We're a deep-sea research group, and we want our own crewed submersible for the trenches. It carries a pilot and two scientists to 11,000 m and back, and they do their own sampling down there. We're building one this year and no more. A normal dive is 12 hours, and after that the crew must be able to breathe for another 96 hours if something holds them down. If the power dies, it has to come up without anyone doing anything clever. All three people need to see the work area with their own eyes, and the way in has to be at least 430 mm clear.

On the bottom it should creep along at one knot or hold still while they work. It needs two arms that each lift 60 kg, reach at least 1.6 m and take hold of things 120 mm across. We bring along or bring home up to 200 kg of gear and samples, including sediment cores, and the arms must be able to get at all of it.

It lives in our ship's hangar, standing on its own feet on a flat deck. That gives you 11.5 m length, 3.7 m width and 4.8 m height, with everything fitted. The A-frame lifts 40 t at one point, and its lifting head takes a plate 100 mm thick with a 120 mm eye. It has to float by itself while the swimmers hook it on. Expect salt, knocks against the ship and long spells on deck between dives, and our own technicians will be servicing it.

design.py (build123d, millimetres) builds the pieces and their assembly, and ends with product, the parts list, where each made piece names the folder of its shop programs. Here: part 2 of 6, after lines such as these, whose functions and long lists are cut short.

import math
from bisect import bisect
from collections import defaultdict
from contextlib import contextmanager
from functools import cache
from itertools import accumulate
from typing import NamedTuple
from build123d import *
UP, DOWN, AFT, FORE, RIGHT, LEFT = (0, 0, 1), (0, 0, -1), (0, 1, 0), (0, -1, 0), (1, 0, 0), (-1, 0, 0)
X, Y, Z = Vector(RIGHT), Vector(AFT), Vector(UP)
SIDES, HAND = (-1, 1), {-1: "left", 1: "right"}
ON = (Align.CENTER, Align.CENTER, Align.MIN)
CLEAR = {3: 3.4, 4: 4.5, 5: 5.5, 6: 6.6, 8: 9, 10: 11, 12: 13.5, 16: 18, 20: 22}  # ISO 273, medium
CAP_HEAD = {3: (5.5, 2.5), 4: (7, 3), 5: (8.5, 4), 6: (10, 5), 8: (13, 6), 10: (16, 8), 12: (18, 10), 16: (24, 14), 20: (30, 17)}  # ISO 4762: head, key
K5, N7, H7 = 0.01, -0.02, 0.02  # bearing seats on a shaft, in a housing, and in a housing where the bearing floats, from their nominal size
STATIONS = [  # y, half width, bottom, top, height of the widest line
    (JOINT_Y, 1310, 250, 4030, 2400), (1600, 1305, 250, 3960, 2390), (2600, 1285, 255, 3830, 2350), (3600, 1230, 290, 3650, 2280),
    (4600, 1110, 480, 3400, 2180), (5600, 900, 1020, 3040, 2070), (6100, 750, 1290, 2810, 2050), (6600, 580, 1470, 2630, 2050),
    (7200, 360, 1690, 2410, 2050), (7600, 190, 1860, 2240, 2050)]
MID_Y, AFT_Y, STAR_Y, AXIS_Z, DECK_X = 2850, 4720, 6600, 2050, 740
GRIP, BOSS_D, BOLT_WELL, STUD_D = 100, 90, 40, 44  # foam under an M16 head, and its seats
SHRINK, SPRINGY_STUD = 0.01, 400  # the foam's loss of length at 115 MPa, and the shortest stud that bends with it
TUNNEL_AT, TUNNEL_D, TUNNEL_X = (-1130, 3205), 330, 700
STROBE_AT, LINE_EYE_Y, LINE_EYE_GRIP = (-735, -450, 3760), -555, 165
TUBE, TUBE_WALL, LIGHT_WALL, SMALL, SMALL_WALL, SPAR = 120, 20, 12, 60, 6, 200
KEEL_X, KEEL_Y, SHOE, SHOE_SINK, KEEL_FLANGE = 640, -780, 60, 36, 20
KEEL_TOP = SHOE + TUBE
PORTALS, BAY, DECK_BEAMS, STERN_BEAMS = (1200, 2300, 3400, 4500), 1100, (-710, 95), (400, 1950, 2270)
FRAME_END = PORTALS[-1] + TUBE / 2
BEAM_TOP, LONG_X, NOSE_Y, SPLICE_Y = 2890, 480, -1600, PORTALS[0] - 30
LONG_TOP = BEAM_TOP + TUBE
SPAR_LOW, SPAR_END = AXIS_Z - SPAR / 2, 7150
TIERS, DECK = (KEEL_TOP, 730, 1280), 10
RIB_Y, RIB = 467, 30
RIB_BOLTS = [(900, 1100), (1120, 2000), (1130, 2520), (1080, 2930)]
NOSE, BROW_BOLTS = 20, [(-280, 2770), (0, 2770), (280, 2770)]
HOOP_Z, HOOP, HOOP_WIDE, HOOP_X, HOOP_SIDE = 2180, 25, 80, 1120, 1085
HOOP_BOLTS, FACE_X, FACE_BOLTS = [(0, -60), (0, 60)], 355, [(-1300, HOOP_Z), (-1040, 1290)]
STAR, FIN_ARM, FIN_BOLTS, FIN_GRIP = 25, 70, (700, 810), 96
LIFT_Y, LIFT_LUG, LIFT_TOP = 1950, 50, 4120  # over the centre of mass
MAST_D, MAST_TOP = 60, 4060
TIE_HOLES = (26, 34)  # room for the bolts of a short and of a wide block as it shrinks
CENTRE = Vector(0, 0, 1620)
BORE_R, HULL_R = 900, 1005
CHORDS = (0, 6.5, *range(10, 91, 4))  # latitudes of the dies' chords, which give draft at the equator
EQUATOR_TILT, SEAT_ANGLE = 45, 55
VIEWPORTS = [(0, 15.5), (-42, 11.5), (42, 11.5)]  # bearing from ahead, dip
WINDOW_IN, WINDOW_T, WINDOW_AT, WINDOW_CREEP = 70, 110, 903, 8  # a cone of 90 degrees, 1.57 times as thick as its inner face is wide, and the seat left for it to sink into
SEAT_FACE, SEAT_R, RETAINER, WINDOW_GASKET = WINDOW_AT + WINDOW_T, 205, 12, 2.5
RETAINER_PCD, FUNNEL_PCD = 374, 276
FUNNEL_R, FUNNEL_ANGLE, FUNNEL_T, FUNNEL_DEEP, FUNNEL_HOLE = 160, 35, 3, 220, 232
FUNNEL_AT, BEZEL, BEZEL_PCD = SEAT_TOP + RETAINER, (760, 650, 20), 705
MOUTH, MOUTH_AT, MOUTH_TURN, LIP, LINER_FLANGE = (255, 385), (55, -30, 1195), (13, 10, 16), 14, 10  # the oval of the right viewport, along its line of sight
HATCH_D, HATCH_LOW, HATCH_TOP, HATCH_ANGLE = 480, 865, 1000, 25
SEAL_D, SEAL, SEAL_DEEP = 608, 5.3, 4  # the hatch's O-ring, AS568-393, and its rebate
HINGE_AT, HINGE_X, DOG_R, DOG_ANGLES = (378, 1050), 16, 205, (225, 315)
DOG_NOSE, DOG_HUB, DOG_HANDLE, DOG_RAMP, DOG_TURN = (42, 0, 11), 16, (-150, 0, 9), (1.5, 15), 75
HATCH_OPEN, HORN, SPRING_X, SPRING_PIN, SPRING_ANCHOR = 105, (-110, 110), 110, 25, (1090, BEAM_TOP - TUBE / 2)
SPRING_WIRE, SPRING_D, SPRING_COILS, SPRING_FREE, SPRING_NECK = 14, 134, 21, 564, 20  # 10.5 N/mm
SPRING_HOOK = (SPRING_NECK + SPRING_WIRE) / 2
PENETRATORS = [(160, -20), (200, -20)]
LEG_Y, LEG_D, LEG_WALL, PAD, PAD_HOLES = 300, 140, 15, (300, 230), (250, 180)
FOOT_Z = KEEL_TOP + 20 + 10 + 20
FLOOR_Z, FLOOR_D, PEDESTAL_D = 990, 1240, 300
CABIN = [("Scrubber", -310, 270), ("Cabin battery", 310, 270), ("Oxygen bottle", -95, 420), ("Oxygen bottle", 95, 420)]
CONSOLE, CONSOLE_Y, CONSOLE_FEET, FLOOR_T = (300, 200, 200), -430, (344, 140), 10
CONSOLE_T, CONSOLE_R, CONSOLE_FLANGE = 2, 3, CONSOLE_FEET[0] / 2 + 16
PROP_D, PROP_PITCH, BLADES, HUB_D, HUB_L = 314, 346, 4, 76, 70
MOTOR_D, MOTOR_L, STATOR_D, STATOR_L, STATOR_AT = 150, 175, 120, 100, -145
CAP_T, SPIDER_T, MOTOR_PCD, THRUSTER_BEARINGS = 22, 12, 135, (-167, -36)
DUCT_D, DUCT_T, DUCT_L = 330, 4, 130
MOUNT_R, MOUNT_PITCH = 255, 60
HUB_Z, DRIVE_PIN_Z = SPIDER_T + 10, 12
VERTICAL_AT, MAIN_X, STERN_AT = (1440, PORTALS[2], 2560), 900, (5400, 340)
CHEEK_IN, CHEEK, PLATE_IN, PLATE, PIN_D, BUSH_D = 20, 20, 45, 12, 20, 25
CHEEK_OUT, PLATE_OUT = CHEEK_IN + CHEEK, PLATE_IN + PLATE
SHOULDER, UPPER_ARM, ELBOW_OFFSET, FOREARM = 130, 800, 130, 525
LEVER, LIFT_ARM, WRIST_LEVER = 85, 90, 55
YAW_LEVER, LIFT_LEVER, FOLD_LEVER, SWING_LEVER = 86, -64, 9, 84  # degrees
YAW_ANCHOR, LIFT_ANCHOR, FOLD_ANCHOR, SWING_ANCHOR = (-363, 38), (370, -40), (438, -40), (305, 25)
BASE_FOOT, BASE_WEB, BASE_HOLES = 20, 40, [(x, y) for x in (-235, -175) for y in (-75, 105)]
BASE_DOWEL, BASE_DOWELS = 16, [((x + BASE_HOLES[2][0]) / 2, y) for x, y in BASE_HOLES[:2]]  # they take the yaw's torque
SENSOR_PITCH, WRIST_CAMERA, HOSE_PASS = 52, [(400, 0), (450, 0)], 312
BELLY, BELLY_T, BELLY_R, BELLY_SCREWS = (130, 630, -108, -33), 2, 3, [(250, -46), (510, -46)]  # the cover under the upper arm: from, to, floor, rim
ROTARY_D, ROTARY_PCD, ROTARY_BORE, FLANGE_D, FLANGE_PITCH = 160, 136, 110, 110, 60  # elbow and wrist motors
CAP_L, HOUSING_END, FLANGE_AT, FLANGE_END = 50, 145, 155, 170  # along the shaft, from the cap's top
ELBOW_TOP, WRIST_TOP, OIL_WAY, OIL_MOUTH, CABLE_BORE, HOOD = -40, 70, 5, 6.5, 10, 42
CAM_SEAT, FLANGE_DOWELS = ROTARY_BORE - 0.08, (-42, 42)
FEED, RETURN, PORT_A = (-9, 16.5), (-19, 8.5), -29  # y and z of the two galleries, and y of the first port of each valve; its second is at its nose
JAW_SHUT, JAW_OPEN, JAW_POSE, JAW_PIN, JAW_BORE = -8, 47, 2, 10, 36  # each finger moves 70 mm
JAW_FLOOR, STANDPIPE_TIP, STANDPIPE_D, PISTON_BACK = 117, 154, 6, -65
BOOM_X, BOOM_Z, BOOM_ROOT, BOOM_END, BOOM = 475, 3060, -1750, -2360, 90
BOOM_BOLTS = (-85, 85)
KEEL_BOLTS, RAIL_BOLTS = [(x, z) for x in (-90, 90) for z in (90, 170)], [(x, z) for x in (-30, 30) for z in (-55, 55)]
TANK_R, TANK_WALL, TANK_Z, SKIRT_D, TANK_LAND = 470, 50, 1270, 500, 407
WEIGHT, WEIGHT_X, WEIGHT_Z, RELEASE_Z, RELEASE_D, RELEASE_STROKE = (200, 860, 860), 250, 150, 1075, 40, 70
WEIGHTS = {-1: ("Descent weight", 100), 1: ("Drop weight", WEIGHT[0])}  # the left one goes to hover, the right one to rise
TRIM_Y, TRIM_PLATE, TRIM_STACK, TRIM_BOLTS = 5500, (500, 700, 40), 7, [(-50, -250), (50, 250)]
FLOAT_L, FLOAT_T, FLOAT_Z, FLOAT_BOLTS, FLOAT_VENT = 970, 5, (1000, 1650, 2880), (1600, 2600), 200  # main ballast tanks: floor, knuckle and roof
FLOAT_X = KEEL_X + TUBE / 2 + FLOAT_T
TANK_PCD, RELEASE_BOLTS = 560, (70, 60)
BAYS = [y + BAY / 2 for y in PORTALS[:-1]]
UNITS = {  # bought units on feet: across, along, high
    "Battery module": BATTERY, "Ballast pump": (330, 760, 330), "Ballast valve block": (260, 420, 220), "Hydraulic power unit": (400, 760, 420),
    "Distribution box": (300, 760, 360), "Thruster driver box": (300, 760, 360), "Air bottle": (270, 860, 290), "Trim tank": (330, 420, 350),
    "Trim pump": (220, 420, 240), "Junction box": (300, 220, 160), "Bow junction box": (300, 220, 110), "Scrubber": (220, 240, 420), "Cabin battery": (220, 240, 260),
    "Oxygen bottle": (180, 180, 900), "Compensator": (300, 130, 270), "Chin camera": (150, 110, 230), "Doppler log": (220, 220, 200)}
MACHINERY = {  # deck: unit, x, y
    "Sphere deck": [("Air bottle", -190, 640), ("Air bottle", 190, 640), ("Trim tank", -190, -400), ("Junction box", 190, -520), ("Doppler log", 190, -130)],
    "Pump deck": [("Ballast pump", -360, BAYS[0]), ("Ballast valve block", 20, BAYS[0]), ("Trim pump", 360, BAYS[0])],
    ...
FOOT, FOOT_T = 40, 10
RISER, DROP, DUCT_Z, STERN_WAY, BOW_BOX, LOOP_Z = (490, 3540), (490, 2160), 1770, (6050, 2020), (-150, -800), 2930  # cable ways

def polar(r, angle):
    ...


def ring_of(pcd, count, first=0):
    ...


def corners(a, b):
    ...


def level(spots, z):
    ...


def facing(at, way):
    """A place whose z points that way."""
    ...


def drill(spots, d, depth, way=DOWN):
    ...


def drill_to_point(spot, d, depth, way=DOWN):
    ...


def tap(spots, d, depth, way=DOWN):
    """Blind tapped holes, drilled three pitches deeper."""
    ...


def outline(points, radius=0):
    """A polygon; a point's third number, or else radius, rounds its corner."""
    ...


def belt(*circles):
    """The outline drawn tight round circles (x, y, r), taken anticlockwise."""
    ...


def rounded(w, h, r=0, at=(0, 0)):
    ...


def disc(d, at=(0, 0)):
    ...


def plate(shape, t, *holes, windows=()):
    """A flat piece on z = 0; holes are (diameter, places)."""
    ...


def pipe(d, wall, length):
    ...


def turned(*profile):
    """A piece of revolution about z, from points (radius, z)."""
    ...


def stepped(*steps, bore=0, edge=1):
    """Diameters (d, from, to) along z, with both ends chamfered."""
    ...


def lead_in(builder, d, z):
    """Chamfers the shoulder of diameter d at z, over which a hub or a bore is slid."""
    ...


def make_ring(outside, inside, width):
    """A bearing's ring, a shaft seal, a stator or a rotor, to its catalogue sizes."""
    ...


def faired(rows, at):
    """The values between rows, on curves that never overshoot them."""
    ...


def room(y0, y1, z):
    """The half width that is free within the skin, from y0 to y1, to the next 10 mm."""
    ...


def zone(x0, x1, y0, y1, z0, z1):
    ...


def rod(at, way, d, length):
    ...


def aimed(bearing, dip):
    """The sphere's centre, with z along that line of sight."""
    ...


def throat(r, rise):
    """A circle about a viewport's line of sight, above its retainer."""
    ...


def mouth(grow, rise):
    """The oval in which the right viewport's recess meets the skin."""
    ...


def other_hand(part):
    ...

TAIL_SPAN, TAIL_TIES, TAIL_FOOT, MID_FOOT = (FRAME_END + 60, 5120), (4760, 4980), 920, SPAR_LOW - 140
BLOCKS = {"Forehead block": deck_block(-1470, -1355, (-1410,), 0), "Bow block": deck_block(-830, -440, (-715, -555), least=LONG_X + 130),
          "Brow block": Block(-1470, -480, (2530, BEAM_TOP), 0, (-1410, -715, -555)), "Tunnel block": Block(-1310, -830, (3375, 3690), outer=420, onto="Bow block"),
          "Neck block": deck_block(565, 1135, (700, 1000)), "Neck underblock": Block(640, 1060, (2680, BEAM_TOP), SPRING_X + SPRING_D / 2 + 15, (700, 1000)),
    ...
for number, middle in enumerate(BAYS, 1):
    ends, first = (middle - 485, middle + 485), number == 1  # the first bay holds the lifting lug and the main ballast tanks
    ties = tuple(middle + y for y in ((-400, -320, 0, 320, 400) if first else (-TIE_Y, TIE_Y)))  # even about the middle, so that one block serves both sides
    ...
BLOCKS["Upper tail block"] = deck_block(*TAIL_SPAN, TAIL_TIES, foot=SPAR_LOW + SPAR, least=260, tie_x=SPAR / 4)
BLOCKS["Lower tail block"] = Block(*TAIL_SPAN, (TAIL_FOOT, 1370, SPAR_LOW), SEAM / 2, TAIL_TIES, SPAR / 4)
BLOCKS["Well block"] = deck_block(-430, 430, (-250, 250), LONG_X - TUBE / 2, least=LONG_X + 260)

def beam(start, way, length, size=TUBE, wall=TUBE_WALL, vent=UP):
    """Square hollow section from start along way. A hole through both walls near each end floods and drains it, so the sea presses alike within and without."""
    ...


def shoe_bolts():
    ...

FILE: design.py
def make_keel():
    with BuildPart() as keel:
        add(beam((0, KEEL_Y, 0), AFT, FRAME_END - KEEL_Y, vent=RIGHT))
        drill([(0, y, -TUBE / 2) for y in shoe_bolts()], 12, TUBE_WALL, UP)
    return keel.part


def make_skid():
    """A polyethylene shoe under a keel, raked at both ends."""
    with BuildPart() as skid:
        extrude(Plane.YZ * outline([(KEEL_Y + SHOE, 0), (FRAME_END - SHOE, 0), (FRAME_END, SHOE), (KEEL_Y, SHOE)]), TUBE / 2, both=True)
        drill([(0, y, 0) for y in shoe_bolts()], CLEAR[12], SHOE, UP)
        with Locations(*[(0, y, 0) for y in shoe_bolts()]):
            Cone(SHOE_SINK / 2, 0, SHOE_SINK / 2, align=ON, mode=Mode.SUBTRACT)
    return skid.part


def make_post():
    return beam((0, 0, 0), UP, BEAM_TOP - KEEL_TOP, wall=LIGHT_WALL, vent=AFT)


def make_tank_post():
    with BuildPart() as post:
        add(make_post())
        drill([(TUBE / 2, 0, z - KEEL_TOP) for z in FLOAT_BOLTS], 16, LIGHT_WALL, LEFT)
    return post.part


def make_cross_beam():
    return beam((TUBE / 2 - KEEL_X, 0, 0), RIGHT, 2 * KEEL_X - TUBE, wall=LIGHT_WALL)


def tie_holes(*names):
    return sorted({y for name, block in BLOCKS.items() if name.startswith(names) for y in block.ties})


def make_aft_longeron():
    with BuildPart() as longeron:
        add(beam((0, SPLICE_Y, 0), AFT, FRAME_END - SPLICE_Y, vent=RIGHT))
        drill([(0, y, TUBE / 2) for y in tie_holes("Deck", "Lug")], TIE_HOLES[1], TUBE)
    return longeron.part


def make_bow_longeron():
    with BuildPart() as longeron:
        add(beam((0, NOSE_Y, 0), AFT, SPLICE_Y - NOSE_Y, vent=RIGHT))
        for name, d in zip(("Neck", "Brow"), TIE_HOLES):
            drill([(0, y, TUBE / 2) for y in tie_holes(name)], d, TUBE)
        drill([(0, y, TUBE / 2) for y in tie_holes("Well")], 20, TUBE_WALL)
    return longeron.part


def mount_holes():
    return [(x - MOUNT_R, y) for x, y in corners(MOUNT_PITCH, MOUNT_PITCH)]


def make_thruster_longeron():
    """The right longeron also carries the bow thruster."""
    with BuildPart() as longeron:
        add(make_bow_longeron())
        drill([(TUBE / 2, TUNNEL_AT[0] + y, TUNNEL_AT[1] + x - BEAM_TOP - TUBE / 2) for x, y in mount_holes()], 12, TUBE_WALL, LEFT)
    return longeron.part


def make_tail_spar():
    with BuildPart() as spar:
        add(beam((0, PORTALS[-1] - TUBE / 2, 0), AFT, SPAR_END - PORTALS[-1] + TUBE / 2, SPAR, vent=RIGHT))
        drill([(side * SPAR / 4, y, SPAR / 2) for y in TAIL_TIES for side in SIDES], CLEAR[20], SPAR)
        for up in SIDES:
            drill([(up * x, TRIM_Y + y, up * SPAR / 2) for x, y in TRIM_BOLTS], 20, TUBE_WALL, (0, 0, -up))
    return spar.part


def make_spar_cap():
    return plate(rounded(SPAR - 10, SPAR - 10, 15), 20, (16, [(0, 0)]))


def make_fin_carrier():
    """The bulkhead at the tail, with an arm for each fin and each main thruster."""
    with BuildSketch() as shape:
        Circle(faired(STATIONS, STAR_Y)[0] - 10)
        for angle in (45, 135):
            Rectangle(2 * 860, FIN_ARM, rotation=angle)
        add(rounded(2 * (MAIN_X - MOUNT_R + 55), 130, 15))
    mounts = [(side * (MAIN_X + x), y) for side in SIDES for x, y in mount_holes()]
    with BuildPart() as carrier:
        add(plate(shape.sketch, STAR, (12, mounts), (190, ring_of(640, 6, 30)), windows=[rounded(SPAR, SPAR, TUBE_WALL)]))
        for angle in range(45, 360, 90):
            drill([Vector(r, -FIN_ARM / 2, STAR / 2).rotate(Axis.Z, angle) for r in FIN_BOLTS], CLEAR[12], FIN_ARM, Y.rotate(Axis.Z, angle))
    return carrier.part


def make_rib():
    """Passes the sphere on its side, props the longeron and takes the bow's bolts."""
    inner, outer, clear = KEEL_X - TUBE / 2, KEEL_X + TUBE / 2, BORE_R + 20
    flats = [(x, z + dz) for x, z in RIB_BOLTS for dz in (-55, 55)]
    top, low = (600, CENTRE.Z + math.sqrt(clear ** 2 - 600 ** 2)), (inner, CENTRE.Z - math.sqrt(clear ** 2 - inner ** 2))
    with BuildPart() as rib:
        with BuildSketch():
            with BuildLine():
                Polyline(low, (inner, KEEL_TOP), (outer, KEEL_TOP), (outer, 620), *flats, (LONG_X + TUBE / 2, flats[-1][1]),
                         (LONG_X + TUBE / 2, BEAM_TOP), (LONG_X - TUBE / 2, BEAM_TOP), (LONG_X - TUBE / 2, BEAM_TOP - 110), top)
                ThreePointArc(top, (clear, CENTRE.Z), low)
            make_face()
            with Locations((830, 2640), (920, 2240)):
                Circle(110, mode=Mode.SUBTRACT)
        extrude(amount=RIB / 2, both=True)
        tap([(x, z, 0) for x, z in RIB_BOLTS], 16, 35, LEFT)
        drill([(HOOP_X - HOOP_WIDE / 2, HOOP_Z + z, RIB / 2) for _, z in HOOP_BOLTS], 16, RIB)
    return rib.part


def make_bow_hoop():
    """Half of the hoop that runs round the sphere from rib to rib, and carries the face, the cheeks and the line eyes."""
    back, (front, _), wide = RIB_Y - 12, FACE_BOLTS[0], HOOP_WIDE
    outer = [(HOOP_X, back), (HOOP_X, -300, 200), (HOOP_SIDE, LINE_EYE_Y + 50), (HOOP_SIDE, LINE_EYE_Y - 50), (900, -920, 300), (620, -1200, 300), (FACE_X + 55, front), (0, front)]
    inner = [(0, front + wide), (FACE_X + 40, front + wide, 200), (575, -1130, 220), (835, -870, 220), (HOOP_SIDE - wide - 5, LINE_EYE_Y - 20, 200), (HOOP_X - wide, -290, 200), (HOOP_X - wide, back)]
    with BuildPart() as hoop:
        extrude(outline([*outer, *inner]), HOOP / 2, both=True)
        tap([(HOOP_SIDE, LINE_EYE_Y, 0)], 16, 40, LEFT)
        tap([(FACE_X, front, 0)], 16, 35, AFT)
    return hoop.part


def make_hoop_flange():
    return plate(rounded(HOOP_WIDE, 170, 10), 12, (CLEAR[16], HOOP_BOLTS))


def make_face_stay():
    """Hangs from the hoop, beside the centre viewport."""
    (top, _), (y, z), under = *FACE_BOLTS, HOOP_Z - HOOP / 2
    with BuildPart() as stay:
        extrude(outline([(top + 10, under), (y, z + 60), (y, z - 50, 15), (y + 70, z - 50, 15), (y + 70, z + 70), (top + HOOP_WIDE, under)]), HOOP / 2, both=True)
        tap([(y, z, 0)], 16, 35, RIGHT)
    return stay.part


def make_nose_plate():
    booms = [(side * (BOOM_X + x), BOOM_Z) for side in SIDES for x in BOOM_BOLTS]
    return plate(rounded(1166, 380, 40, (0, 2920)), NOSE, (16, [*BROW_BOLTS, *booms]), (30, [(side * (BOOM_X - 22), BOOM_Z) for side in SIDES]), windows=[rounded(640, 260, 40, (0, 2950))])


def make_lifting_lug():
    """Two, welded face to face all round, bridge the longerons."""
    eye, foot = LIFT_TOP - 120 - LONG_TOP, LONG_X + TUBE / 2 - TUBE_WALL
    half = [(foot, 0), (foot, 90, 30), (120, 420, 200), (120, eye)]
    with BuildSketch() as shape:
        add(outline([*half, *[(-p[0], *p[1:]) for p in half[::-1]]]))
        add(disc(240, (0, eye)))
    return plate(shape.sketch, LIFT_LUG, (120, [(0, eye)]))


def make_mast():
    with BuildPart() as mast:
        add(pipe(MAST_D, 5, MAST_TOP - BEAM_TOP))
        drill([(MAST_D / 2, 0, 95)], 24, MAST_D / 2, LEFT)
    return mast.part


def make_mast_cap():
    return plate(disc(MAST_D + 8), 12, (12, [(0, 0)]))


def make_stud(length):
    with BuildPart() as piece:
        Cylinder(STUD_D / 2, length, align=ON)
        tap([(0, 0, length)], 16, 35)
    return piece.part


def pylon(length):
    """Runs along x to a thruster's axis on the origin, with its top on z = 0."""
    with BuildPart() as piece:
        add(beam((-length, 0, -TUBE / 2), RIGHT, length - MOUNT_R + 55, vent=AFT))
        drill(level(mount_holes(), 0), 12, TUBE_WALL)
    return piece.part


def make_side_pylon():
    with BuildPart() as piece:
        add(pylon(VERTICAL_AT[0] - KEEL_X - TUBE / 2))
        drill([(790 - VERTICAL_AT[0], side * 24, -TUBE) for side in SIDES], 30, TUBE_WALL, UP)
    return piece.part


def make_stern_pylon():
    return pylon(STERN_AT[0] - FRAME_END)


def make_tunnel():
    with BuildPart() as tunnel:
        add(pipe(TUNNEL_D, DUCT_T, TUNNEL_X + LONG_X + TUBE / 2 - 10).moved(facing((5 - TUNNEL_X, 0, 0), RIGHT)))
        drill([(200, 0, -TUNNEL_D / 2)], 40, 20, UP)
    return tunnel.part


def make_tunnel_saddle():
    with BuildSketch() as shape:
        add(rounded(220, 70, 0, (0, LONG_TOP - TUNNEL_AT[1] + 35)))
        Circle(TUNNEL_D / 2, mode=Mode.SUBTRACT)
    return plate(shape.sketch, 12)


def feet(unit, x=0, y=0):
    """Where a bought unit is screwed down."""
    across, along, _ = UNITS[unit]
    return [(x + side * (across / 2 - 30), y + side * (along + FOOT) / 2) for side in SIDES]


def machinery_deck(name, x0, x1, y0, y1, *holes):
    mounts = [spot for unit in MACHINERY.get(name, []) for spot in feet(*unit)]
    return plate(rounded(x1 - x0, y1 - y0, 10, ((x0 + x1) / 2, (y0 + y1) / 2)), DECK, (10, mounts), *holes)


def bay_deck(name, bay, *holes):
    half = KEEL_X - TUBE / 2 - 5
    return machinery_deck(name, -half, half, PORTALS[bay] + 15, PORTALS[bay + 1] - 15, *holes)


def make_sphere_deck():
    return machinery_deck("Sphere deck", -460, 460, KEEL_Y + 15, PORTALS[0] - 15, (150, [(190, -130)]))


def make_pump_deck():
    return bay_deck("Pump deck", 0)


def make_tank_shelf():
    return bay_deck("Tank shelf", 0, (10, [(x, y + BAYS[0]) for x, y in ring_of(TANK_PCD, 4, 45)]), (300, [(0, BAYS[0])]), (110, [(side * DROP[0], DROP[1]) for side in SIDES]))


def make_power_shelf():
    return bay_deck("Power shelf", 1, (50, [(side * 150, 3290) for side in SIDES]))


def make_battery_shelf():
    return bay_deck("Battery shelf", 2, (120, [RISER]))


def make_stern_deck():
    return machinery_deck("Stern deck", -570, -150, PORTALS[3] + 5, PORTALS[3] + 600)


def make_sphere_pad():
    return plate(rounded(*PAD, 20), 20, (CLEAR[16], corners(*PAD_HOLES)))


def make_sphere_cushion():
    return plate(rounded(*PAD, 20), 10, (CLEAR[16], corners(*PAD_HOLES)))


def bow_flange(hole):
    """Low enough for the sphere's feet to slide out over it."""
    return plate(rounded(2 * TUBE, TUBE + 20, 10, (0, SHOE + TUBE / 2 + 10)), KEEL_FLANGE, (hole, KEEL_BOLTS))


def make_keel_flange():
    return bow_flange(16)


def make_post_flange():
    return bow_flange(CLEAR[16])


# ---------------------------------------------------------------- ballast and machinery

def chords(radius):
    return [polar(radius, latitude) for latitude in CHORDS]


def half_sphere(inner, outer, cuts, lands):
    with BuildPart() as half:
        add([turned(*chords(outer), *chords(inner)[::-1]), *lands])
        add(cuts, mode=Mode.SUBTRACT)
    return half.part


def tank_faces():
    """The seat sunk for the fitting, and the land raised for the skirt."""
    return [turned((0, TANK_R - 4), (25, TANK_R - 4), (29, TANK_R + 1), (0, TANK_R + 1))], [turned((225, 380), (262, 380), (SKIRT_D / 2 + 6, TANK_LAND), (225, TANK_LAND))]


def make_tank_half():
    """Half of the 310 litre sphere for variable ballast."""
    with BuildPart() as half:
        add(half_sphere(TANK_R - TANK_WALL, TANK_R, *tank_faces()))
        drill([(0, 0, TANK_R)], 20, TANK_WALL + 2)
    return half.part


def make_tank_skirt():
    return pipe(SKIRT_D, 10, TANK_Z - TANK_LAND - TIERS[1] - 2 * DECK)


def make_tank_flange():
    return plate(disc(TANK_PCD + 50), DECK, (CLEAR[10], ring_of(TANK_PCD, 4, 45)), (SKIRT_D - 60, [(0, 0)]))


def make_tank_fitting():
    return stepped((20, -25, 0), (44, 0, 40))


def float_corners():
    """Within a main ballast tank of 660 litres. It is open to the sea below, so its plates bear only the head of its air, 0.2 bar."""
    side = [(room(BAYS[0] - FLOAT_L / 2, BAYS[0] + FLOAT_L / 2, z), z) for z in FLOAT_Z]
    return [(FLOAT_X, FLOAT_Z[0]), *side, (FLOAT_X, FLOAT_Z[-1])]


FLOAT_PLATES = ("Float floor", "Float bilge", "Float side", "Float roof")


def float_plate(name):
    """Where a plate lies on the tank's outline."""
    start, end = (Vector(x, 0, z) for x, z in float_corners()[FLOAT_PLATES.index(name):][:2])
    return Location(Plane(origin=(start + end) / 2, x_dir=end - start, z_dir=Y.cross(end - start))), round((end - start).length, 1)


def make_float_plate(name):
    """The floor has the flood ports, and the roof takes the vent valve."""
    holes = {"Float floor": [(130, [(0, y) for y in (-300, -130, 130, 300)])], "Float roof": [(50, [(0, FLOAT_VENT)])]}
    return plate(rounded(float_plate(name)[1], FLOAT_L), FLOAT_T, *holes.get(name, []))


def make_float_back():
    """Its ears are screwed to two posts."""
    half, ear = FLOAT_L / 2, BAY / 2 + 35
    ears = [point for z in FLOAT_BOLTS for point in ((half, z - 90, 20), (ear, z - 45, 20), (ear, z + 45, 20), (half, z + 90, 20))]
    side = [(half, FLOAT_Z[0] - FLOAT_T), *ears, (half, FLOAT_Z[-1] + FLOAT_T)]
    return plate(outline([*side, *[(-p[0], *p[1:]) for p in side[::-1]]]), FLOAT_T, (CLEAR[16], float_bolts()))


def float_bolts():
    return [(side * BAY / 2, z) for side in SIDES for z in FLOAT_BOLTS]


def make_float_end():
    return plate(outline(float_corners()), FLOAT_T)


def make_float_bulkhead():
    """Halves the span of the plates; air and water pass its holes."""
    low, knuckle, top = FLOAT_Z
    return plate(outline(float_corners()), FLOAT_T, (280, [(FLOAT_X + 200, z) for z in range(knuckle, top - 200, 450)]), (130, [(FLOAT_X + 110, low + 120), (FLOAT_X + 200, top - 80)]))


def make_vent_valve():
    return stepped((49.6, -FLOAT_T, 0), (100, 0, 40), (60, 40, 100))


def make_stringer():
    return beam((0, TUBE / 2 - BAY / 2, 0), AFT, BAY - TUBE, wall=LIGHT_WALL)


def make_release_cheek():
    top = TIERS[2] - TUBE - RELEASE_Z
    return plate(outline([(-60, top), (-60, -50, 20), (60, -50, 20), (60, top)]), 20, (RELEASE_D + 1, [(0, 0)]), (10, corners(*RELEASE_BOLTS)))


def make_release_cylinder():
    with BuildPart() as cylinder:
        add(plate(rounded(96, 86, 10), 14, (CLEAR[10], corners(*RELEASE_BOLTS))))
        Cylinder(35, 190, align=ON)
        drill([(0, 0, 0)], RELEASE_D + 0.2, 60 + RELEASE_STROKE, UP)
    return cylinder.part


def make_release_pin():
    return stepped((RELEASE_D, 2 - RELEASE_STROKE, 60), edge=2)


def weight_plate(side):
    return plate(rounded(*WEIGHT[1:], 30, (0, WEIGHT[2] / 2)), WEIGHTS[side][1])


def make_descent_weight():
    return weight_plate(-1)


def make_drop_weight():
    return weight_plate(1)


def make_weight_lug():
    foot = WEIGHT_Z + WEIGHT[2] - RELEASE_Z
    return plate(outline([(-110, foot), (110, foot), (40, 55, 30), (-40, 55, 30)]), 25, (RELEASE_D + 2, [(0, -1)]))


def make_trim_plate():
    """Added or taken off until it floats level; a stack above the tail spar and one below balance the sphere."""
    return plate(rounded(*TRIM_PLATE[:2], 30), TRIM_PLATE[2], (CLEAR[20], TRIM_BOLTS))


def make_unit(name):
    """A bought unit, to its outside sizes, on a base with two feet."""
    across, along, high = UNITS[name]
    d = min(across, high - FOOT_T)
    slots = [belt((*foot, CLEAR[10] / 2), (*[(1 - SHRINK) * c for c in foot], CLEAR[10] / 2)) for foot in feet(name) if name == "Bow junction box"]  # it stands on foam
    with BuildPart() as unit:
        add(plate(rounded(across, along + 2 * FOOT, 10), FOOT_T, (CLEAR[10], feet(name)), windows=slots))
        if name in ("Scrubber", "Oxygen bottle", "Doppler log"):  # upright vessels
            add(turned((0, 0), (d / 2 - 2, 0), (d / 2 - 2, high - 90), (d / 3, high - 55), (20, high - 45), (20, high), (0, high)))
        elif name == "Compensator":  # a spring bladder between two flanges and their tie rods, lying across on two legs
            end, axis = across / 2, facing((0, 0, high - along / 2), RIGHT)
            with Locations(*[(side * (end - 45), 0) for side in SIDES]):
                Box(16, along - 50, high - along / 2, align=ON)
            add(stepped((24, -end, 25 - end), (along, 25 - end, 55 - end), (along - 36, 55 - end, end - 55), (along, end - 55, end - 25), (24, end - 25, end), edge=2).moved(axis))
            add([axis * rod((*spot, 17 - end), UP, 9, across - 34) for spot in ring_of(along - 16, 6)])
        elif name == "Chin camera":  # its head turns on an upright neck, and looks through a dome
            add(stepped((along - 4, 0, 60), (64, 60, 110), (across - 10, 110, high), edge=8))
            add(turned((0, 0), (42, 0), (42, 84), (32, 84), (22, 96), (0, 102)).moved(facing((0, 0, high - 60), FORE)))
        elif name in ("Air bottle", "Trim tank"):  # lying vessels
            Box(d / 2, along - 80, high / 2, align=ON)
            add(stepped((d - 4, -along / 2, along / 2), edge=d / 6).moved(facing((0, 0, high - d / 2), AFT)))
        elif name in ("Ballast pump", "Trim pump", "Hydraulic power unit"):  # motor, bell housing and pump
            Box(d / 2, along - 60, high / 2, align=ON)
            add(stepped((d - 4, -along / 2, along / 10), (0.6 * d, along / 10, along / 5), (0.8 * d, along / 5, along / 2), edge=15).moved(facing((0, 0, high - d / 2), AFT)))
        else:  # oil-filled boxes with a lid
            extrude(rounded(across - 16, along - 16, 15), high - 20, dir=UP)
            extrude(Plane.XY.offset(high - 20) * rounded(across, along, 20), 20, dir=UP)
    return unit.part


# ---------------------------------------------------------------- crew sphere

def seat_cone(r, h, angle, up):
    """A point on the cone in which a seat is welded into the hull."""
    return r + up * math.tan(math.radians(angle)), h + up


WINDOW_CONE, HATCH_CONE, PENETRATOR_CONE = (110, 893, SEAT_ANGLE), (330, 837, SEAT_ANGLE), (30, 899, 45)
FRONT_HALF, REAR_HALF = (Pos(CENTRE) * Rot(angle - EQUATOR_TILT, 0, 0) for angle in (180, 0))


def opening(cone):
    """The cone that takes a seat, and the flat round it within the sphere."""
    (r, h), high = seat_cone(*cone, -4), seat_cone(*cone, 130)
    flat = math.sqrt(BORE_R ** 2 - h ** 2) + 5
    return turned((0, h), (r, h), high, (high[0], 1100), (0, 1100)), turned((0, h), (flat, h), (flat, BORE_R + 5), (0, BORE_R + 5))


def openings(half, *seats):
    return zip(*[[shape.moved(half.inverse() * place) for shape in opening(cone)] for cone, place in seats])


def front_faces():
    cones, flats = openings(FRONT_HALF, *[(WINDOW_CONE, aimed(*port)) for port in VIEWPORTS])
    land = turned((0, HULL_R - 20), (LEG_D / 2 + 75, HULL_R - 20), (LEG_D / 2 + 10, HULL_R + 1), (0, HULL_R + 1))
    legs = [land.moved(FRONT_HALF.inverse() * facing(CENTRE, Vector(side * KEEL_X, end * LEG_Y, FOOT_Z) - CENTRE)) for side in SIDES for end in SIDES]
    return list(cones), [*flats, *legs]


def rear_faces():
    return map(list, openings(REAR_HALF, (HATCH_CONE, Pos(CENTRE)), *[(PENETRATOR_CONE, aimed(*place)) for place in PENETRATORS]))


def make_front_hemisphere():
    return half_sphere(BORE_R, HULL_R, *front_faces())


def make_rear_hemisphere():
    return half_sphere(BORE_R, HULL_R, *rear_faces())


def window_seat_profile():
    """From the throat over the top to the rim, and back underneath."""
    throat, low = (WINDOW_IN / 2 - WINDOW_CREEP, WINDOW_AT - WINDOW_CREEP), seat_cone(*WINDOW_CONE, -8)
    return [throat, (WINDOW_IN / 2 + WINDOW_T, SEAT_FACE), (SEAT_R + 20, SEAT_FACE), seat_cone(*WINDOW_CONE, 88), low, (throat[0] + 10, low[1])]


def make_window_seat():
    with BuildPart() as seat:
        add(turned(*window_seat_profile()))
        tap(level(ring_of(RETAINER_PCD, 6), SEAT_FACE), 10, 16)
    return seat.part


def make_window():
    r, top = WINDOW_IN / 2, WINDOW_T
    return turned((0, 0), (r, 0), (r + top - 6, top - 6), (r + top - 6, top - 1), (r + top - 7, top), (0, top))


def make_window_gasket():
    """Bridges window and seat, and seals until the sea wedges the cone tight."""
    return plate(disc(2 * SEAT_R), WINDOW_GASKET, (228, [(0, 0)]), (CLEAR[10], ring_of(RETAINER_PCD, 6)))


def make_window_retainer():
    return plate(disc(2 * SEAT_R), RETAINER, (228, [(0, 0)]), (CLEAR[10], ring_of(RETAINER_PCD, 6)), (6, ring_of(FUNNEL_PCD, 4, 45)))


def funnel_line(deep):
    return [(FUNNEL_HOLE / 2, 0), (FUNNEL_R, 0), (FUNNEL_R + deep * math.tan(math.radians(FUNNEL_ANGLE)), deep)]


def funnel(deep):
    """The glossy cone round a window; the inside of its flange is on z = 0."""
    (r0, _), (r1, _), (r2, z2) = funnel_line(deep)
    out = polar(FUNNEL_T, -FUNNEL_ANGLE)
    heel = r1 + FUNNEL_T * math.tan(math.radians(45 - FUNNEL_ANGLE / 2))
    with BuildPart() as piece:
        add(turned((r0, 0), (r1, 0, 8), (r2, z2), (r2 + out[0], z2 + out[1]), (heel, -FUNNEL_T, 8 + FUNNEL_T), (r0, -FUNNEL_T)))
        drill(level(ring_of(FUNNEL_PCD, 4, 45), 0), CLEAR[6], FUNNEL_T)
    return piece.part


def make_centre_funnel():
    return funnel(FUNNEL_DEEP)


def liner_outside(*more):
    return Solid.make_loft([throat(FUNNEL_R + 10, 0), throat(FUNNEL_R + 12, 16), mouth(LIP - 2, -LIP), mouth(LIP, LIP), *more], ruled=True)


@cache
def make_right_funnel():
    """Lines the tall recess in the cheek, and stands out of it as a lip."""
    with BuildPart() as liner:
        add(liner_outside())
        add(Solid.make_loft([throat(FUNNEL_R - 4, LINER_FLANGE), throat(FUNNEL_R, 30), mouth(-4, LIP + 1)], ruled=True), mode=Mode.SUBTRACT)
        drill([(0, 0, FUNNEL_AT)], FUNNEL_HOLE, LINER_FLANGE, UP)
        drill(level(ring_of(FUNNEL_PCD, 4, 45), FUNNEL_AT), CLEAR[6], LINER_FLANGE, UP)
    return liner.part


def make_left_funnel():
    return other_hand(make_right_funnel())


def make_viewport_bezel():
    return plate(disc(BEZEL[0]), BEZEL[2], (BEZEL[1], [(0, 0)]), (CLEAR[6], ring_of(BEZEL_PCD, 4, 45)))


def hatch_mouth():
    return HATCH_D / 2 + (HATCH_TOP - HATCH_LOW) * math.tan(math.radians(HATCH_ANGLE))


def hatch_seat_profile():
    """The seal's rebate opens onto the cone, where metal bears on metal and leaves it no gap to be pressed into."""
    wall, floor = SEAL_D / 2 + SEAL, HATCH_TOP - SEAL_DEEP
    rebate = [(hatch_mouth() - SEAL_DEEP * math.tan(math.radians(HATCH_ANGLE)), floor), (wall - 0.2, floor), (wall + 0.3, HATCH_TOP)]
    return [(HATCH_D / 2, HATCH_LOW), *rebate, (428, HATCH_TOP), seat_cone(*HATCH_CONE, 78), seat_cone(*HATCH_CONE, -6), (270, HATCH_LOW)]


def make_hatch_seat():
    return turned(*hatch_seat_profile())


def hatch_profile():
    lip = HATCH_TOP + 0.5
    return [(0, HATCH_TOP + 28), (326, HATCH_TOP + 28), (333, lip), (hatch_mouth() + 0.5 * math.tan(math.radians(HATCH_ANGLE)), lip), (HATCH_D / 2, HATCH_LOW), (0, HATCH_LOW)]


def make_hatch():
    with BuildPart() as hatch:
        add(turned(*hatch_profile()))
        tap([dog_pivot(angle).position for angle in DOG_ANGLES], 12, 22, UP)
        tap([(dog_pivot(angle) * Pos(stop)).position for angle in DOG_ANGLES for stop in dog_stops()], 8, 15, UP)
    return hatch.part


def dog_pivot(angle):
    return Rot(0, 0, angle) * Pos(DOG_R, 0, HATCH_LOW) * Rot(180, 0, 0)


def dog_stops():
    """The screw heads that a dog's handle meets when it is shut, and when it is clear of the seat."""
    taper = math.degrees(math.asin((DOG_HUB - DOG_HANDLE[2]) / -DOG_HANDLE[0]))
    return [Vector(-60, side * (DOG_HUB + CAP_HEAD[8][0] / 2)).rotate(Axis.Z, side * taper + turn) for side, turn in ((1, 0), (-1, DOG_TURN))]


def make_hatch_seal():
    return turned(*[((SEAL_D + SEAL) / 2 + r, HATCH_TOP - SEAL_DEEP + SEAL / 2 + z) for r, z in ring_of(SEAL, 8)])


def dog_flanks():
    """Along each flank of a dog's nose, with the metal to the left of x."""
    taper = math.degrees(math.asin((DOG_HUB - DOG_NOSE[2]) / DOG_NOSE[0]))
    return [Rot(0, 0, turn) * Pos(0, -DOG_HUB) for turn in (taper, 180 - taper)]


def make_hatch_dog():
    """Its ramps draw the hatch down onto the seal, with 220 N at the handle."""
    rise, angle = DOG_RAMP
    ramp = Plane.YZ * outline([(0, 0), (rise / math.tan(math.radians(angle)), 0), (0, rise)])
    with BuildPart() as dog:
        add(plate(belt(DOG_NOSE, (0, 0, DOG_HUB), DOG_HANDLE, (0, 0, DOG_HUB)), 12, (12.2, [(0, 0)])))
        for flank in dog_flanks():
            extrude(flank * ramp, 70, both=True, mode=Mode.SUBTRACT)
    return dog.part


def make_wave_washer():
    return pipe(24, 5.5, 0.5)


def make_hatch_arm():
    """Its horn takes the springs, and its heel meets the seat when the hatch has passed the upright."""
    lid, seat = HATCH_TOP + 28 - HINGE_AT[1], HATCH_TOP - HINGE_AT[1]
    heel, (x, y) = Vector(30, seat).rotate(Axis.Z, HATCH_OPEN), HORN
    shape = outline([(-330, lid), (22, lid, 18), (heel.X, heel.Y), (x + 22, y + 30, 30), (x - 26, y + 30, 30), (-330, lid + 18)])
    return plate(shape, 20, (PIN_D + 0.5, [(0, 0)]), (SPRING_PIN, [HORN]))


def make_spring_lug():
    foot = PORTALS[0] - TUBE / 2 - SPRING_ANCHOR[0]
    return plate(outline([(foot, -40), (foot, 40), (-30, 30, 25), (-30, -30, 25)]), 20, (SPRING_PIN, [(0, 0)]))


def make_spring_pin():
    """A spring's hook lies in the neck at each end."""
    end, near, far = SPRING_X + 16, SPRING_X - 8, SPRING_X + 8
    seat, shank = SPRING_PIN + 0.06, SPRING_PIN - 1
    return stepped((shank, -end, -far), (SPRING_NECK, -far, -near), (shank, -near, -40), (seat, -40, 40), (shank, 40, near), (SPRING_NECK, near, far), (shank, far, end))


def spring_ends(side):
    return Vector(side * SPRING_X, HINGE_AT[0] + HORN[0], CENTRE.Z + HINGE_AT[1] + HORN[1]), Vector(side * SPRING_X, *SPRING_ANCHOR)


def spring_length():
    horn, anchor = spring_ends(1)
    return round((anchor - horn).length + SPRING_NECK + SPRING_WIRE, 2)


def make_hatch_spring():
    """Two carry the hatch's 700 N m to within 100 N at its rim, and hold it open. The pins pass through its hooks, along y."""
    with BuildPart() as spring:
        add(pipe(SPRING_D, SPRING_WIRE, spring_length()))
        drill([(0, -SPRING_D / 2, z) for z in (SPRING_HOOK, spring_length() - SPRING_HOOK)], SPRING_PIN - 1, SPRING_D, AFT)
    return spring.part


def make_hatch_lug():
    seat = HATCH_TOP - HINGE_AT[1]
    return plate(outline([(-36, seat), (34, seat), (28, 28, 22), (-28, 28, 22)]), 20, (PIN_D, [(0, 0)]))


def make_penetrator_plate():
    r, h, _ = PENETRATOR_CONE
    with BuildPart() as piece:
        add(turned((0, h - 4), (r - 4, h - 4), (r + 100, h + 100), (r + 100, h + 118), (r + 98, h + 120), (0, h + 120)))
        drill([(0, 0, h + 120)], 14, 124)
        tap([(0, 0, h + 120)], 20, 30)
    return piece.part


def make_penetrator():
    return stepped((20, -25, 0), (46, 0, 25), (36, 25, 70))

def leg_line():
    """A leg's lean from the upright, and its length."""
    reach, rise = math.hypot(KEEL_X, LEG_Y), CENTRE.Z - FOOT_Z
    return math.degrees(math.atan2(reach, rise)), round(math.hypot(reach, rise) - HULL_R - 1, 2)


def make_sphere_leg():
    lean, length = leg_line()
    with BuildPart() as leg:
        add(pipe(LEG_D, LEG_WALL, length + 60).moved(Pos(0, 0, -60)))
        split(bisect_by=Plane.XY.rotated((0, -lean, 0)))
        drill([(0, LEG_D / 2, 150)], 12, LEG_WALL + 2, FORE)  # floods the leg
    return leg.part


def make_sphere_foot():
    return plate(rounded(*PAD, 20), 20, (16, corners(*PAD_HOLES)))


def pedestal_foot():
    return round(CENTRE.Z - math.sqrt(BORE_R ** 2 - PEDESTAL_D ** 2 / 4) + 0.6, 1)


def make_floor_pedestal():
    return pipe(PEDESTAL_D, 8, FLOOR_Z - pedestal_foot())


def console_feet():
    return [(x, y + CONSOLE_Y) for x, y in corners(*CONSOLE_FEET)]


def make_cabin_floor():
    return plate(disc(FLOOR_D), FLOOR_T, (10, [spot for unit in CABIN for spot in feet(*unit)]), (8, console_feet()), (60, [(0, 120)]))


def make_seat_cushion():
    return plate(rounded(300, 300, 30), 80)


CONSOLE_HOLES = {"Pilot display": [(-90, -50), (30, -50)], "Master arm": [(85, 20), (85, 70)], "Stop button": (-90, 50)}


def make_console():
    w, deep, h = CONSOLE
    t, r, foot = CONSOLE_T, CONSOLE_R, CONSOLE_FLANGE
    half = [(foot, 0), (foot, t), (w / 2, t, r), (w / 2, h, r + t)], [(w / 2 - t, h - t, r), (w / 2 - t, 0, r + t)]
    other = lambda points: [(-p[0], *p[1:]) for p in points[::-1]]
    with BuildPart() as console:
        extrude(Plane.XZ * outline([*half[0], *other(half[0]), *other(half[1]), *half[1]]), deep / 2, both=True)
        drill(level(corners(*CONSOLE_FEET), t), CLEAR[8], t)
        drill(level([*CONSOLE_HOLES["Pilot display"], *CONSOLE_HOLES["Master arm"]], h), CLEAR[6], t)
        drill([(*CONSOLE_HOLES["Stop button"], h)], 22.5, t)
    return console.part


def make_pilot_display():
    with BuildPart() as display:
        extrude(Plane.YZ * outline([(-80, 0), (-10, 0), (-10, 20), (-70, 130), (-90, 130)]), 80, both=True)
        tap([(x + 30, y, 0) for x, y in CONSOLE_HOLES["Pilot display"]], 6, 12, UP)
    return display.part


def make_master_arm():
    with BuildPart() as master:
        Cylinder(45, 40, align=ON)
        for start, way, length in (((0, 0, 30), UP, 110), ((0, -12, 130), AFT, 110), ((0, 88, 136), DOWN, 70)):
            add(rod(start, way, 26 - length / 40, length))
        tap([(0, y - 45, 0) for _, y in CONSOLE_HOLES["Master arm"]], 6, 12, UP)
    return master.part


def make_stop_button():
    return stepped((22, -40, 0), (30, 0, 14), (40, 14, 30), edge=2)


def make_button_nut():
    return make_ring(30, 22, 8)


# ---------------------------------------------------------------- thrusters

def make_motor_housing():
    top, nose, seat = -CAP_T, -CAP_T - MOTOR_L, THRUSTER_BEARINGS[0]
    r, bore = MOTOR_D / 2, STATOR_D / 2
    with BuildPart() as housing:
        add(turned((0, nose), (r - 25, nose), (r, nose + 25), (r, top - 1), (r - 1, top), (bore + 0.9, top), (bore, top - 3), (bore, STATOR_AT), (bore - 6, STATOR_AT),
                   (bore - 6, seat + 15), (26.5, seat + 15), (26 + H7 / 2, seat + 14.5), (26 + H7 / 2, seat), (22, seat), (22, seat - 4), (0, seat - 4)))
        drill([(0, 0, nose)], 16, seat - 4 - nose, UP)
        tap(level(ring_of(MOTOR_PCD, 4, 45), top), 6, 14)
    return housing.part


def make_motor_cap():
    r, spigot, seat = MOTOR_D / 2, STATOR_D / 2 - 0.03, THRUSTER_BEARINGS[1]
    groove = [(spigot, -31), (spigot - 2.3, -31), (spigot - 2.3, -27), (spigot, -27)]
    with BuildPart() as cap:
        add(turned((26.5, seat), (spigot - 1, seat), (spigot, seat + 1), *groove, (spigot, -CAP_T), (r, -CAP_T), (r, -1), (r - 1, 0), (21.5, 0), (21, -0.5), (21, -12),
                   (19, -12), (19, seat + 15), (26 + N7 / 2, seat + 15), (26 + N7 / 2, seat + 0.5)))
        drill(level(ring_of(MOTOR_PCD, 4, 45), 0), CLEAR[6], CAP_T)
    return cap.part


def make_motor_shaft():
    low, high = THRUSTER_BEARINGS
    end = HUB_Z + HUB_L
    with BuildPart() as shaft:
        add(stepped((25 + K5, low, low + 15), (31, low + 15, high), (25 + K5, high, HUB_Z), (19.95, HUB_Z, end - 6), (13, end - 6, end - 2), (16, end - 2, end + 24)))
        lead_in(shaft, 31, low + 15)
        lead_in(shaft, 19.95, end - 6)
        drill([(10, 0, HUB_Z + DRIVE_PIN_Z)], 8, 20, LEFT)
    return shaft.part


def blade_rows():
    """Radius, chord, thickness and pitch angle of a blade's sections."""
    rows = [(30, 62, 13), (65, 84, 10), (100, 98, 7), (130, 94, 5), (PROP_D / 2 - 4, 66, 3.5)]
    return [(r, chord, thick, math.degrees(math.atan(PROP_PITCH / (2 * math.pi * max(r, 50))))) for r, chord, thick in rows]


def blade_place(r, angle):
    return Plane.YZ.offset(r).location * Pos(0, HUB_L / 2, 0) * Rot(0, 0, angle)


def propeller_casting():
    sections = [blade_place(r, angle) * outline([(-c / 2, -1), (c / 2, -1), (c / 2, 1), (c / 6, t / 2), (-c / 6, t / 2), (-c / 2, 1)]) for r, c, t, angle in blade_rows()]
    with BuildPart() as blade:
        loft(sections, ruled=True)
    with BuildPart() as propeller:
        Cylinder(HUB_D / 2, HUB_L, align=ON)
        with PolarLocations(0, BLADES, start_angle=45):
            add(blade.part)
    return propeller.part


def make_propeller():
    with BuildPart() as propeller:
        add(propeller_casting())
        drill([(0, 0, HUB_L)], 20, HUB_L)
        drill([(HUB_D / 2, 0, DRIVE_PIN_Z)], 8, HUB_D, LEFT)
    return propeller.part


def make_thruster_spider():
    """Holds the motor in the duct, and both on their pylon."""
    with BuildSketch() as shape:
        Circle(DUCT_D / 2 + 20)
        Circle(DUCT_D / 2 - DUCT_T - 2, mode=Mode.SUBTRACT)
        Circle(MOTOR_D / 2 + 2)
        for angle, width in ((180, 44), (60, 20), (-60, 20)):
            Rectangle(DUCT_D / 2, width, angle, align=(Align.MIN, Align.CENTER))
        add(rounded(130, 104, 10, (15 - MOUNT_R, 0)))
    return plate(shape.sketch, SPIDER_T, (36, [(0, 0)]), (CLEAR[6], ring_of(MOTOR_PCD, 4, 45)), (CLEAR[12], mount_holes()))


def make_duct_liner():
    return pipe(DUCT_D, DUCT_T, DUCT_L)


def make_nozzle():
    r = DUCT_D / 2
    return turned((r + 8, 0), (r + 28, 0), (r + 35, 18), (r + 28, 70), (r + 6, DUCT_L), (r, DUCT_L), (r, 8))


def make_motor_connector():
    return stepped((16, -18, 0), (32, 0, 14), (26, 14, 50))


def make_dowel(d, length):
    return stepped((d, 0, length))


def make_lock_nut():
    with BuildPart() as nut:
        with BuildSketch():
            RegularPolygon(12, 6, major_radius=False)
        extrude(amount=14.8)
        Cylinder(11, 19.6, align=ON)
        drill([(0, 0, 0)], 16, 19.6, UP)
    return nut.part


# ---------------------------------------------------------------- arms

def sensor_holes(x):
    return [(x + side * SENSOR_PITCH / 2, 0) for side in SIDES]


def base_plate(shape, t, *holes):
    return plate(shape, t, (BUSH_D, [(0, 0)]), (PIN_D, [YAW_ANCHOR]), *holes)


def make_base_foot():
    ears = [(*BASE_HOLES[k], 18) for k in (3, 1, 0, 2)]
    return base_plate(belt((0, 0, 42), *ears[:2], (*YAW_ANCHOR, 34), (-385, -42, 14), *ears[2:]), BASE_FOOT, (CLEAR[12], BASE_HOLES), (BASE_DOWEL, BASE_DOWELS))


def make_base_top():
    return base_plate(belt((0, 0, 42), (*YAW_ANCHOR, 34), (-385, -42, 14), (-130, -42, 14)), PLATE, (5, sensor_holes(0)))


def make_base_web():
    return plate(rounded(250, 2 * PLATE_IN), BASE_WEB, (40, [(-60, 0), (60, 0)]))


def cheek_plate(shape, lever):
    return plate(shape, CHEEK, (PIN_D, [(0, 0), lever]))


def make_turret_deck():
    x, y = lever = polar(LEVER, YAW_LEVER)
    return cheek_plate(outline([(55, -CHEEK_OUT - 5), (55, CHEEK_OUT + 15), (x + 22, y + 26, 20), (x - 28, y + 26, 20), (-38, -CHEEK_OUT - 5, 34)]), lever)


def make_shoulder_cheek():
    x, y = lever = polar(LIFT_ARM, LIFT_LEVER)
    back = 55 - SHOULDER
    return cheek_plate(outline([(back, CHEEK_OUT), (back, -CHEEK_OUT), (x - 12, y - 27, 20), (x + 28, y - 27, 20), (30, 34, 30)]), lever)


def make_upper_arm_plate():
    shape = belt((0, 0, 42), (LIFT_ANCHOR[0], -42, 32), (FOLD_ANCHOR[0], -42, 32), (UPPER_ARM, 0, 42), (UPPER_ARM - 110, 38, 22), (110, 38, 22))
    return plate(shape, PLATE, (BUSH_D, [(0, 0), (UPPER_ARM, 0)]), (PIN_D, [LIFT_ANCHOR, FOLD_ANCHOR]), (5, [*sensor_holes(0), *sensor_holes(UPPER_ARM), *BELLY_SCREWS]))


def make_upper_arm_spine():
    return plate(rounded(UPPER_ARM - 260, 2 * PLATE_IN), PLATE)


def make_upper_arm_cover():
    """A channel over both cylinders, in the upper arm's own frame but for its depth, which is along z."""
    start, end, floor, rim = BELLY
    t, r, high = BELLY_T, BELLY_R, rim - floor
    half = [(PLATE_OUT + t, 0, r + t), (PLATE_OUT + t, high), (PLATE_OUT, high), (PLATE_OUT, t, r)]
    with BuildPart() as cover:
        extrude(Plane.YZ.offset(start) * outline([*half, *[(-p[0], *p[1:]) for p in half[::-1]]]), end - start, dir=RIGHT)
        drill([(x, -PLATE_OUT - t, y - floor) for x, y in BELLY_SCREWS], CLEAR[5], 2 * (PLATE_OUT + t), AFT)
    return cover.part


def make_elbow_cheek():
    x, y = lever = polar(LEVER, FOLD_LEVER)
    return cheek_plate(outline([(ELBOW_TOP, 44), (ELBOW_TOP, -28), (10, -34, 30), (x + 25, y - 22, 22), (x + 25, 44, 22)]), lever)


def rotary_bolts():
    return ring_of(ROTARY_PCD, 6, 30)


def make_elbow_yoke():
    with BuildSketch() as shape:
        Circle(ROTARY_D / 2)
        add(rounded(2 * CHEEK_OUT, ELBOW_OFFSET + 32, 0, (0, -ELBOW_OFFSET / 2 - 16)))
    return plate(shape.sketch, CHEEK, (CLEAR[8], rotary_bolts()), (40, [(0, 0)]))


def make_elbow_end_cap():
    """The oil-filled hood over the elbow's angle sensor."""
    with BuildPart() as cap:
        add(turned((34, 0), (ROTARY_D / 2 - 1, 0), (ROTARY_D / 2, 1), (ROTARY_D / 2, 8), (56, 8), (56, HOOD - 12), (44, HOOD), (0, HOOD), (0, HOOD - 12), (34, HOOD - 12)))
        drill([(0, 0, HOOD)], 16, 12)
        drill(level(rotary_bolts(), 8), CLEAR[8], 8)
    return cap.part


OIL_GROOVES, SHAFT_SEALS = (19, 32), (12.5, 25.5, 38.5)


def make_distributor():
    """Closes a motor, holds its floating bearing and angle sensor, and passes oil to the shaft."""
    r, spigot = ROTARY_D / 2, CAM_SEAT / 2 - 0.03
    groove = [(spigot, CAP_L + 2), (spigot - 2, CAP_L + 2), (spigot - 2, CAP_L + 5.6), (spigot, CAP_L + 5.6)]
    with BuildPart() as cap:
        add(turned((22.5, 0), (r - 2, 0), (r, 2), (r, CAP_L), (spigot, CAP_L), *groove, (spigot, CAP_L + 7.4), (spigot - 0.6, CAP_L + 8), (31.5, CAP_L + 8), (31 + H7 / 2, CAP_L + 7.5),
                   (31 + H7 / 2, 44), (27, 44), (27, 43), (18.35, 43), (17.55, 40.5), (17.55, 8), (22, 8), (22, 0.5)))
        drill(level(rotary_bolts(), 0), CLEAR[8], CAP_L, UP)
        for angle, z, depth in ((240, OIL_GROOVES[0], r - 16), (300, OIL_GROOVES[1], r - 16), (0, 25, r - 42), (180, 25, r - 42)):
            drill([(*polar(r, angle), z)], OIL_WAY, depth, (*polar(-1, angle), 0))
            tap([(*polar(r, angle), z)], 12, 12, (*polar(-1, angle), 0))
        drill([(side * 46, 0, CAP_L + 8) for side in SIDES], OIL_WAY, CAP_L + 8 - 25)
    return cap.part


def make_rotary_housing():
    r, bore, seat = ROTARY_D / 2, CAM_SEAT / 2, 40 + N7 / 2
    with BuildPart() as housing:
        add(turned((bore + 0.6, CAP_L), (r - 1, CAP_L), (r, CAP_L + 1), (r, 112), (60, HOUSING_END - 6), (60, HOUSING_END - 1), (59, HOUSING_END), (40.5, HOUSING_END), (40, HOUSING_END - 0.5),
                   (40, 135), (36, 135), (36, 129), (seat, 129), (seat, 113.5), (40.5, 113), (bore, 113), (bore, CAP_L + 2)))
        tap(level(rotary_bolts(), CAP_L), 8, 22, UP)
    return housing.part


def key_shape():
    with BuildSketch() as shape:
        SlotOverall(34, 14, rotation=90)
    return Plane.XZ.offset(-17) * Pos(0, 92) * shape.sketch


def groove_ways(r):
    return [polar(r, angle) for angle in (225, 315)]


def rotary_shaft(mouths, ends, bolt, bore=0):
    """Two oil ways run from their mouths in the flange to their ends, and out into grooves between three seals."""
    grooves = sorted([*[(z - 1.8, z + 1.8) for z in SHAFT_SEALS], *[(z - 3, z + 3) for z in OIL_GROOVES]])
    edges = [9, *[z for groove in grooves for z in groove], 58]
    necks = [(31 if k % 2 else 35 + K5, a, b) for k, (a, b) in enumerate(zip(edges, edges[1:]))]
    with BuildPart() as shaft:
        add(stepped(*necks, (40, 58, 69), (37.5, 69, 72), (45, 72, 113), (50 + K5, 113, 129), (60, 129, FLANGE_AT), (FLANGE_D, FLANGE_AT, FLANGE_END), bore=bore, edge=0.8))
        lead_in(shaft, 45, 72)
        extrude(key_shape(), 10, dir=AFT, mode=Mode.SUBTRACT)
        for mouth, end, outlet, z in zip(mouths, ends, groove_ways(16), OIL_GROOVES):
            run = Vector(*end, z) - Vector(*mouth, FLANGE_END)
            start = Vector(*mouth, FLANGE_END) - run.normalized()
            drill_to_point(start, OIL_MOUTH, 90, run)
            drill([start], OIL_WAY, run.length + 4, run)
            drill([(*outlet, z)], OIL_WAY, math.dist(outlet, end), Vector(end) - Vector(outlet))
        drill(level(corners(FLANGE_PITCH, FLANGE_PITCH), FLANGE_END), bolt, FLANGE_END - FLANGE_AT)
    return shaft.part


def make_elbow_shaft():
    """Hollow for the leads; its oil ways slant out to the galleries of the valve box."""
    with BuildPart() as shaft:
        add(rotary_shaft([(-z, y) for y, z in (FEED, RETURN)], groove_ways(9.5), CLEAR[8], CABLE_BORE))
        drill([(0, y, FLANGE_END) for y in FLANGE_DOWELS], 8, FLANGE_END - FLANGE_AT)
    return shaft.part


def make_wrist_shaft():
    """Its front is the jaw's cylinder. The outer oil way opens the jaw; the middle one goes on through the standpipe, and shuts it."""
    ways = [(0, 0), groove_ways(10.5)[1]]
    with BuildPart() as shaft:
        add(rotary_shaft(ways, ways, 8))
        add(turned((0, JAW_FLOOR), (JAW_BORE / 2, JAW_FLOOR), (JAW_BORE / 2, FLANGE_END - 2), (JAW_BORE / 2 + 0.6, FLANGE_END), (0, FLANGE_END)), mode=Mode.SUBTRACT)
    return shaft.part


def make_standpipe():
    """Stands on the cylinder's floor and reaches into the piston."""
    return stepped((OIL_MOUTH - 0.05, -12, 0), (10, 0, 2), (STANDPIPE_D - 0.03, 2, STANDPIPE_TIP - JAW_FLOOR), bore=3, edge=0.4)


def make_standpipe_bush():
    return stepped((12, -1.5, 0), (7.95, 0, 10), bore=STANDPIPE_D, edge=0.3)


def make_shaft_key():
    with BuildPart() as key:
        extrude(key_shape(), 9, dir=AFT)
    return key.part


def make_motor_rotor():
    with BuildPart() as rotor:
        add(stepped((73.6, 72, 112), (59, 112, 113), bore=45, edge=0.3))
        add(zone(-7, 7, 0, 26.3, 60, 120), mode=Mode.SUBTRACT)
    return rotor.part
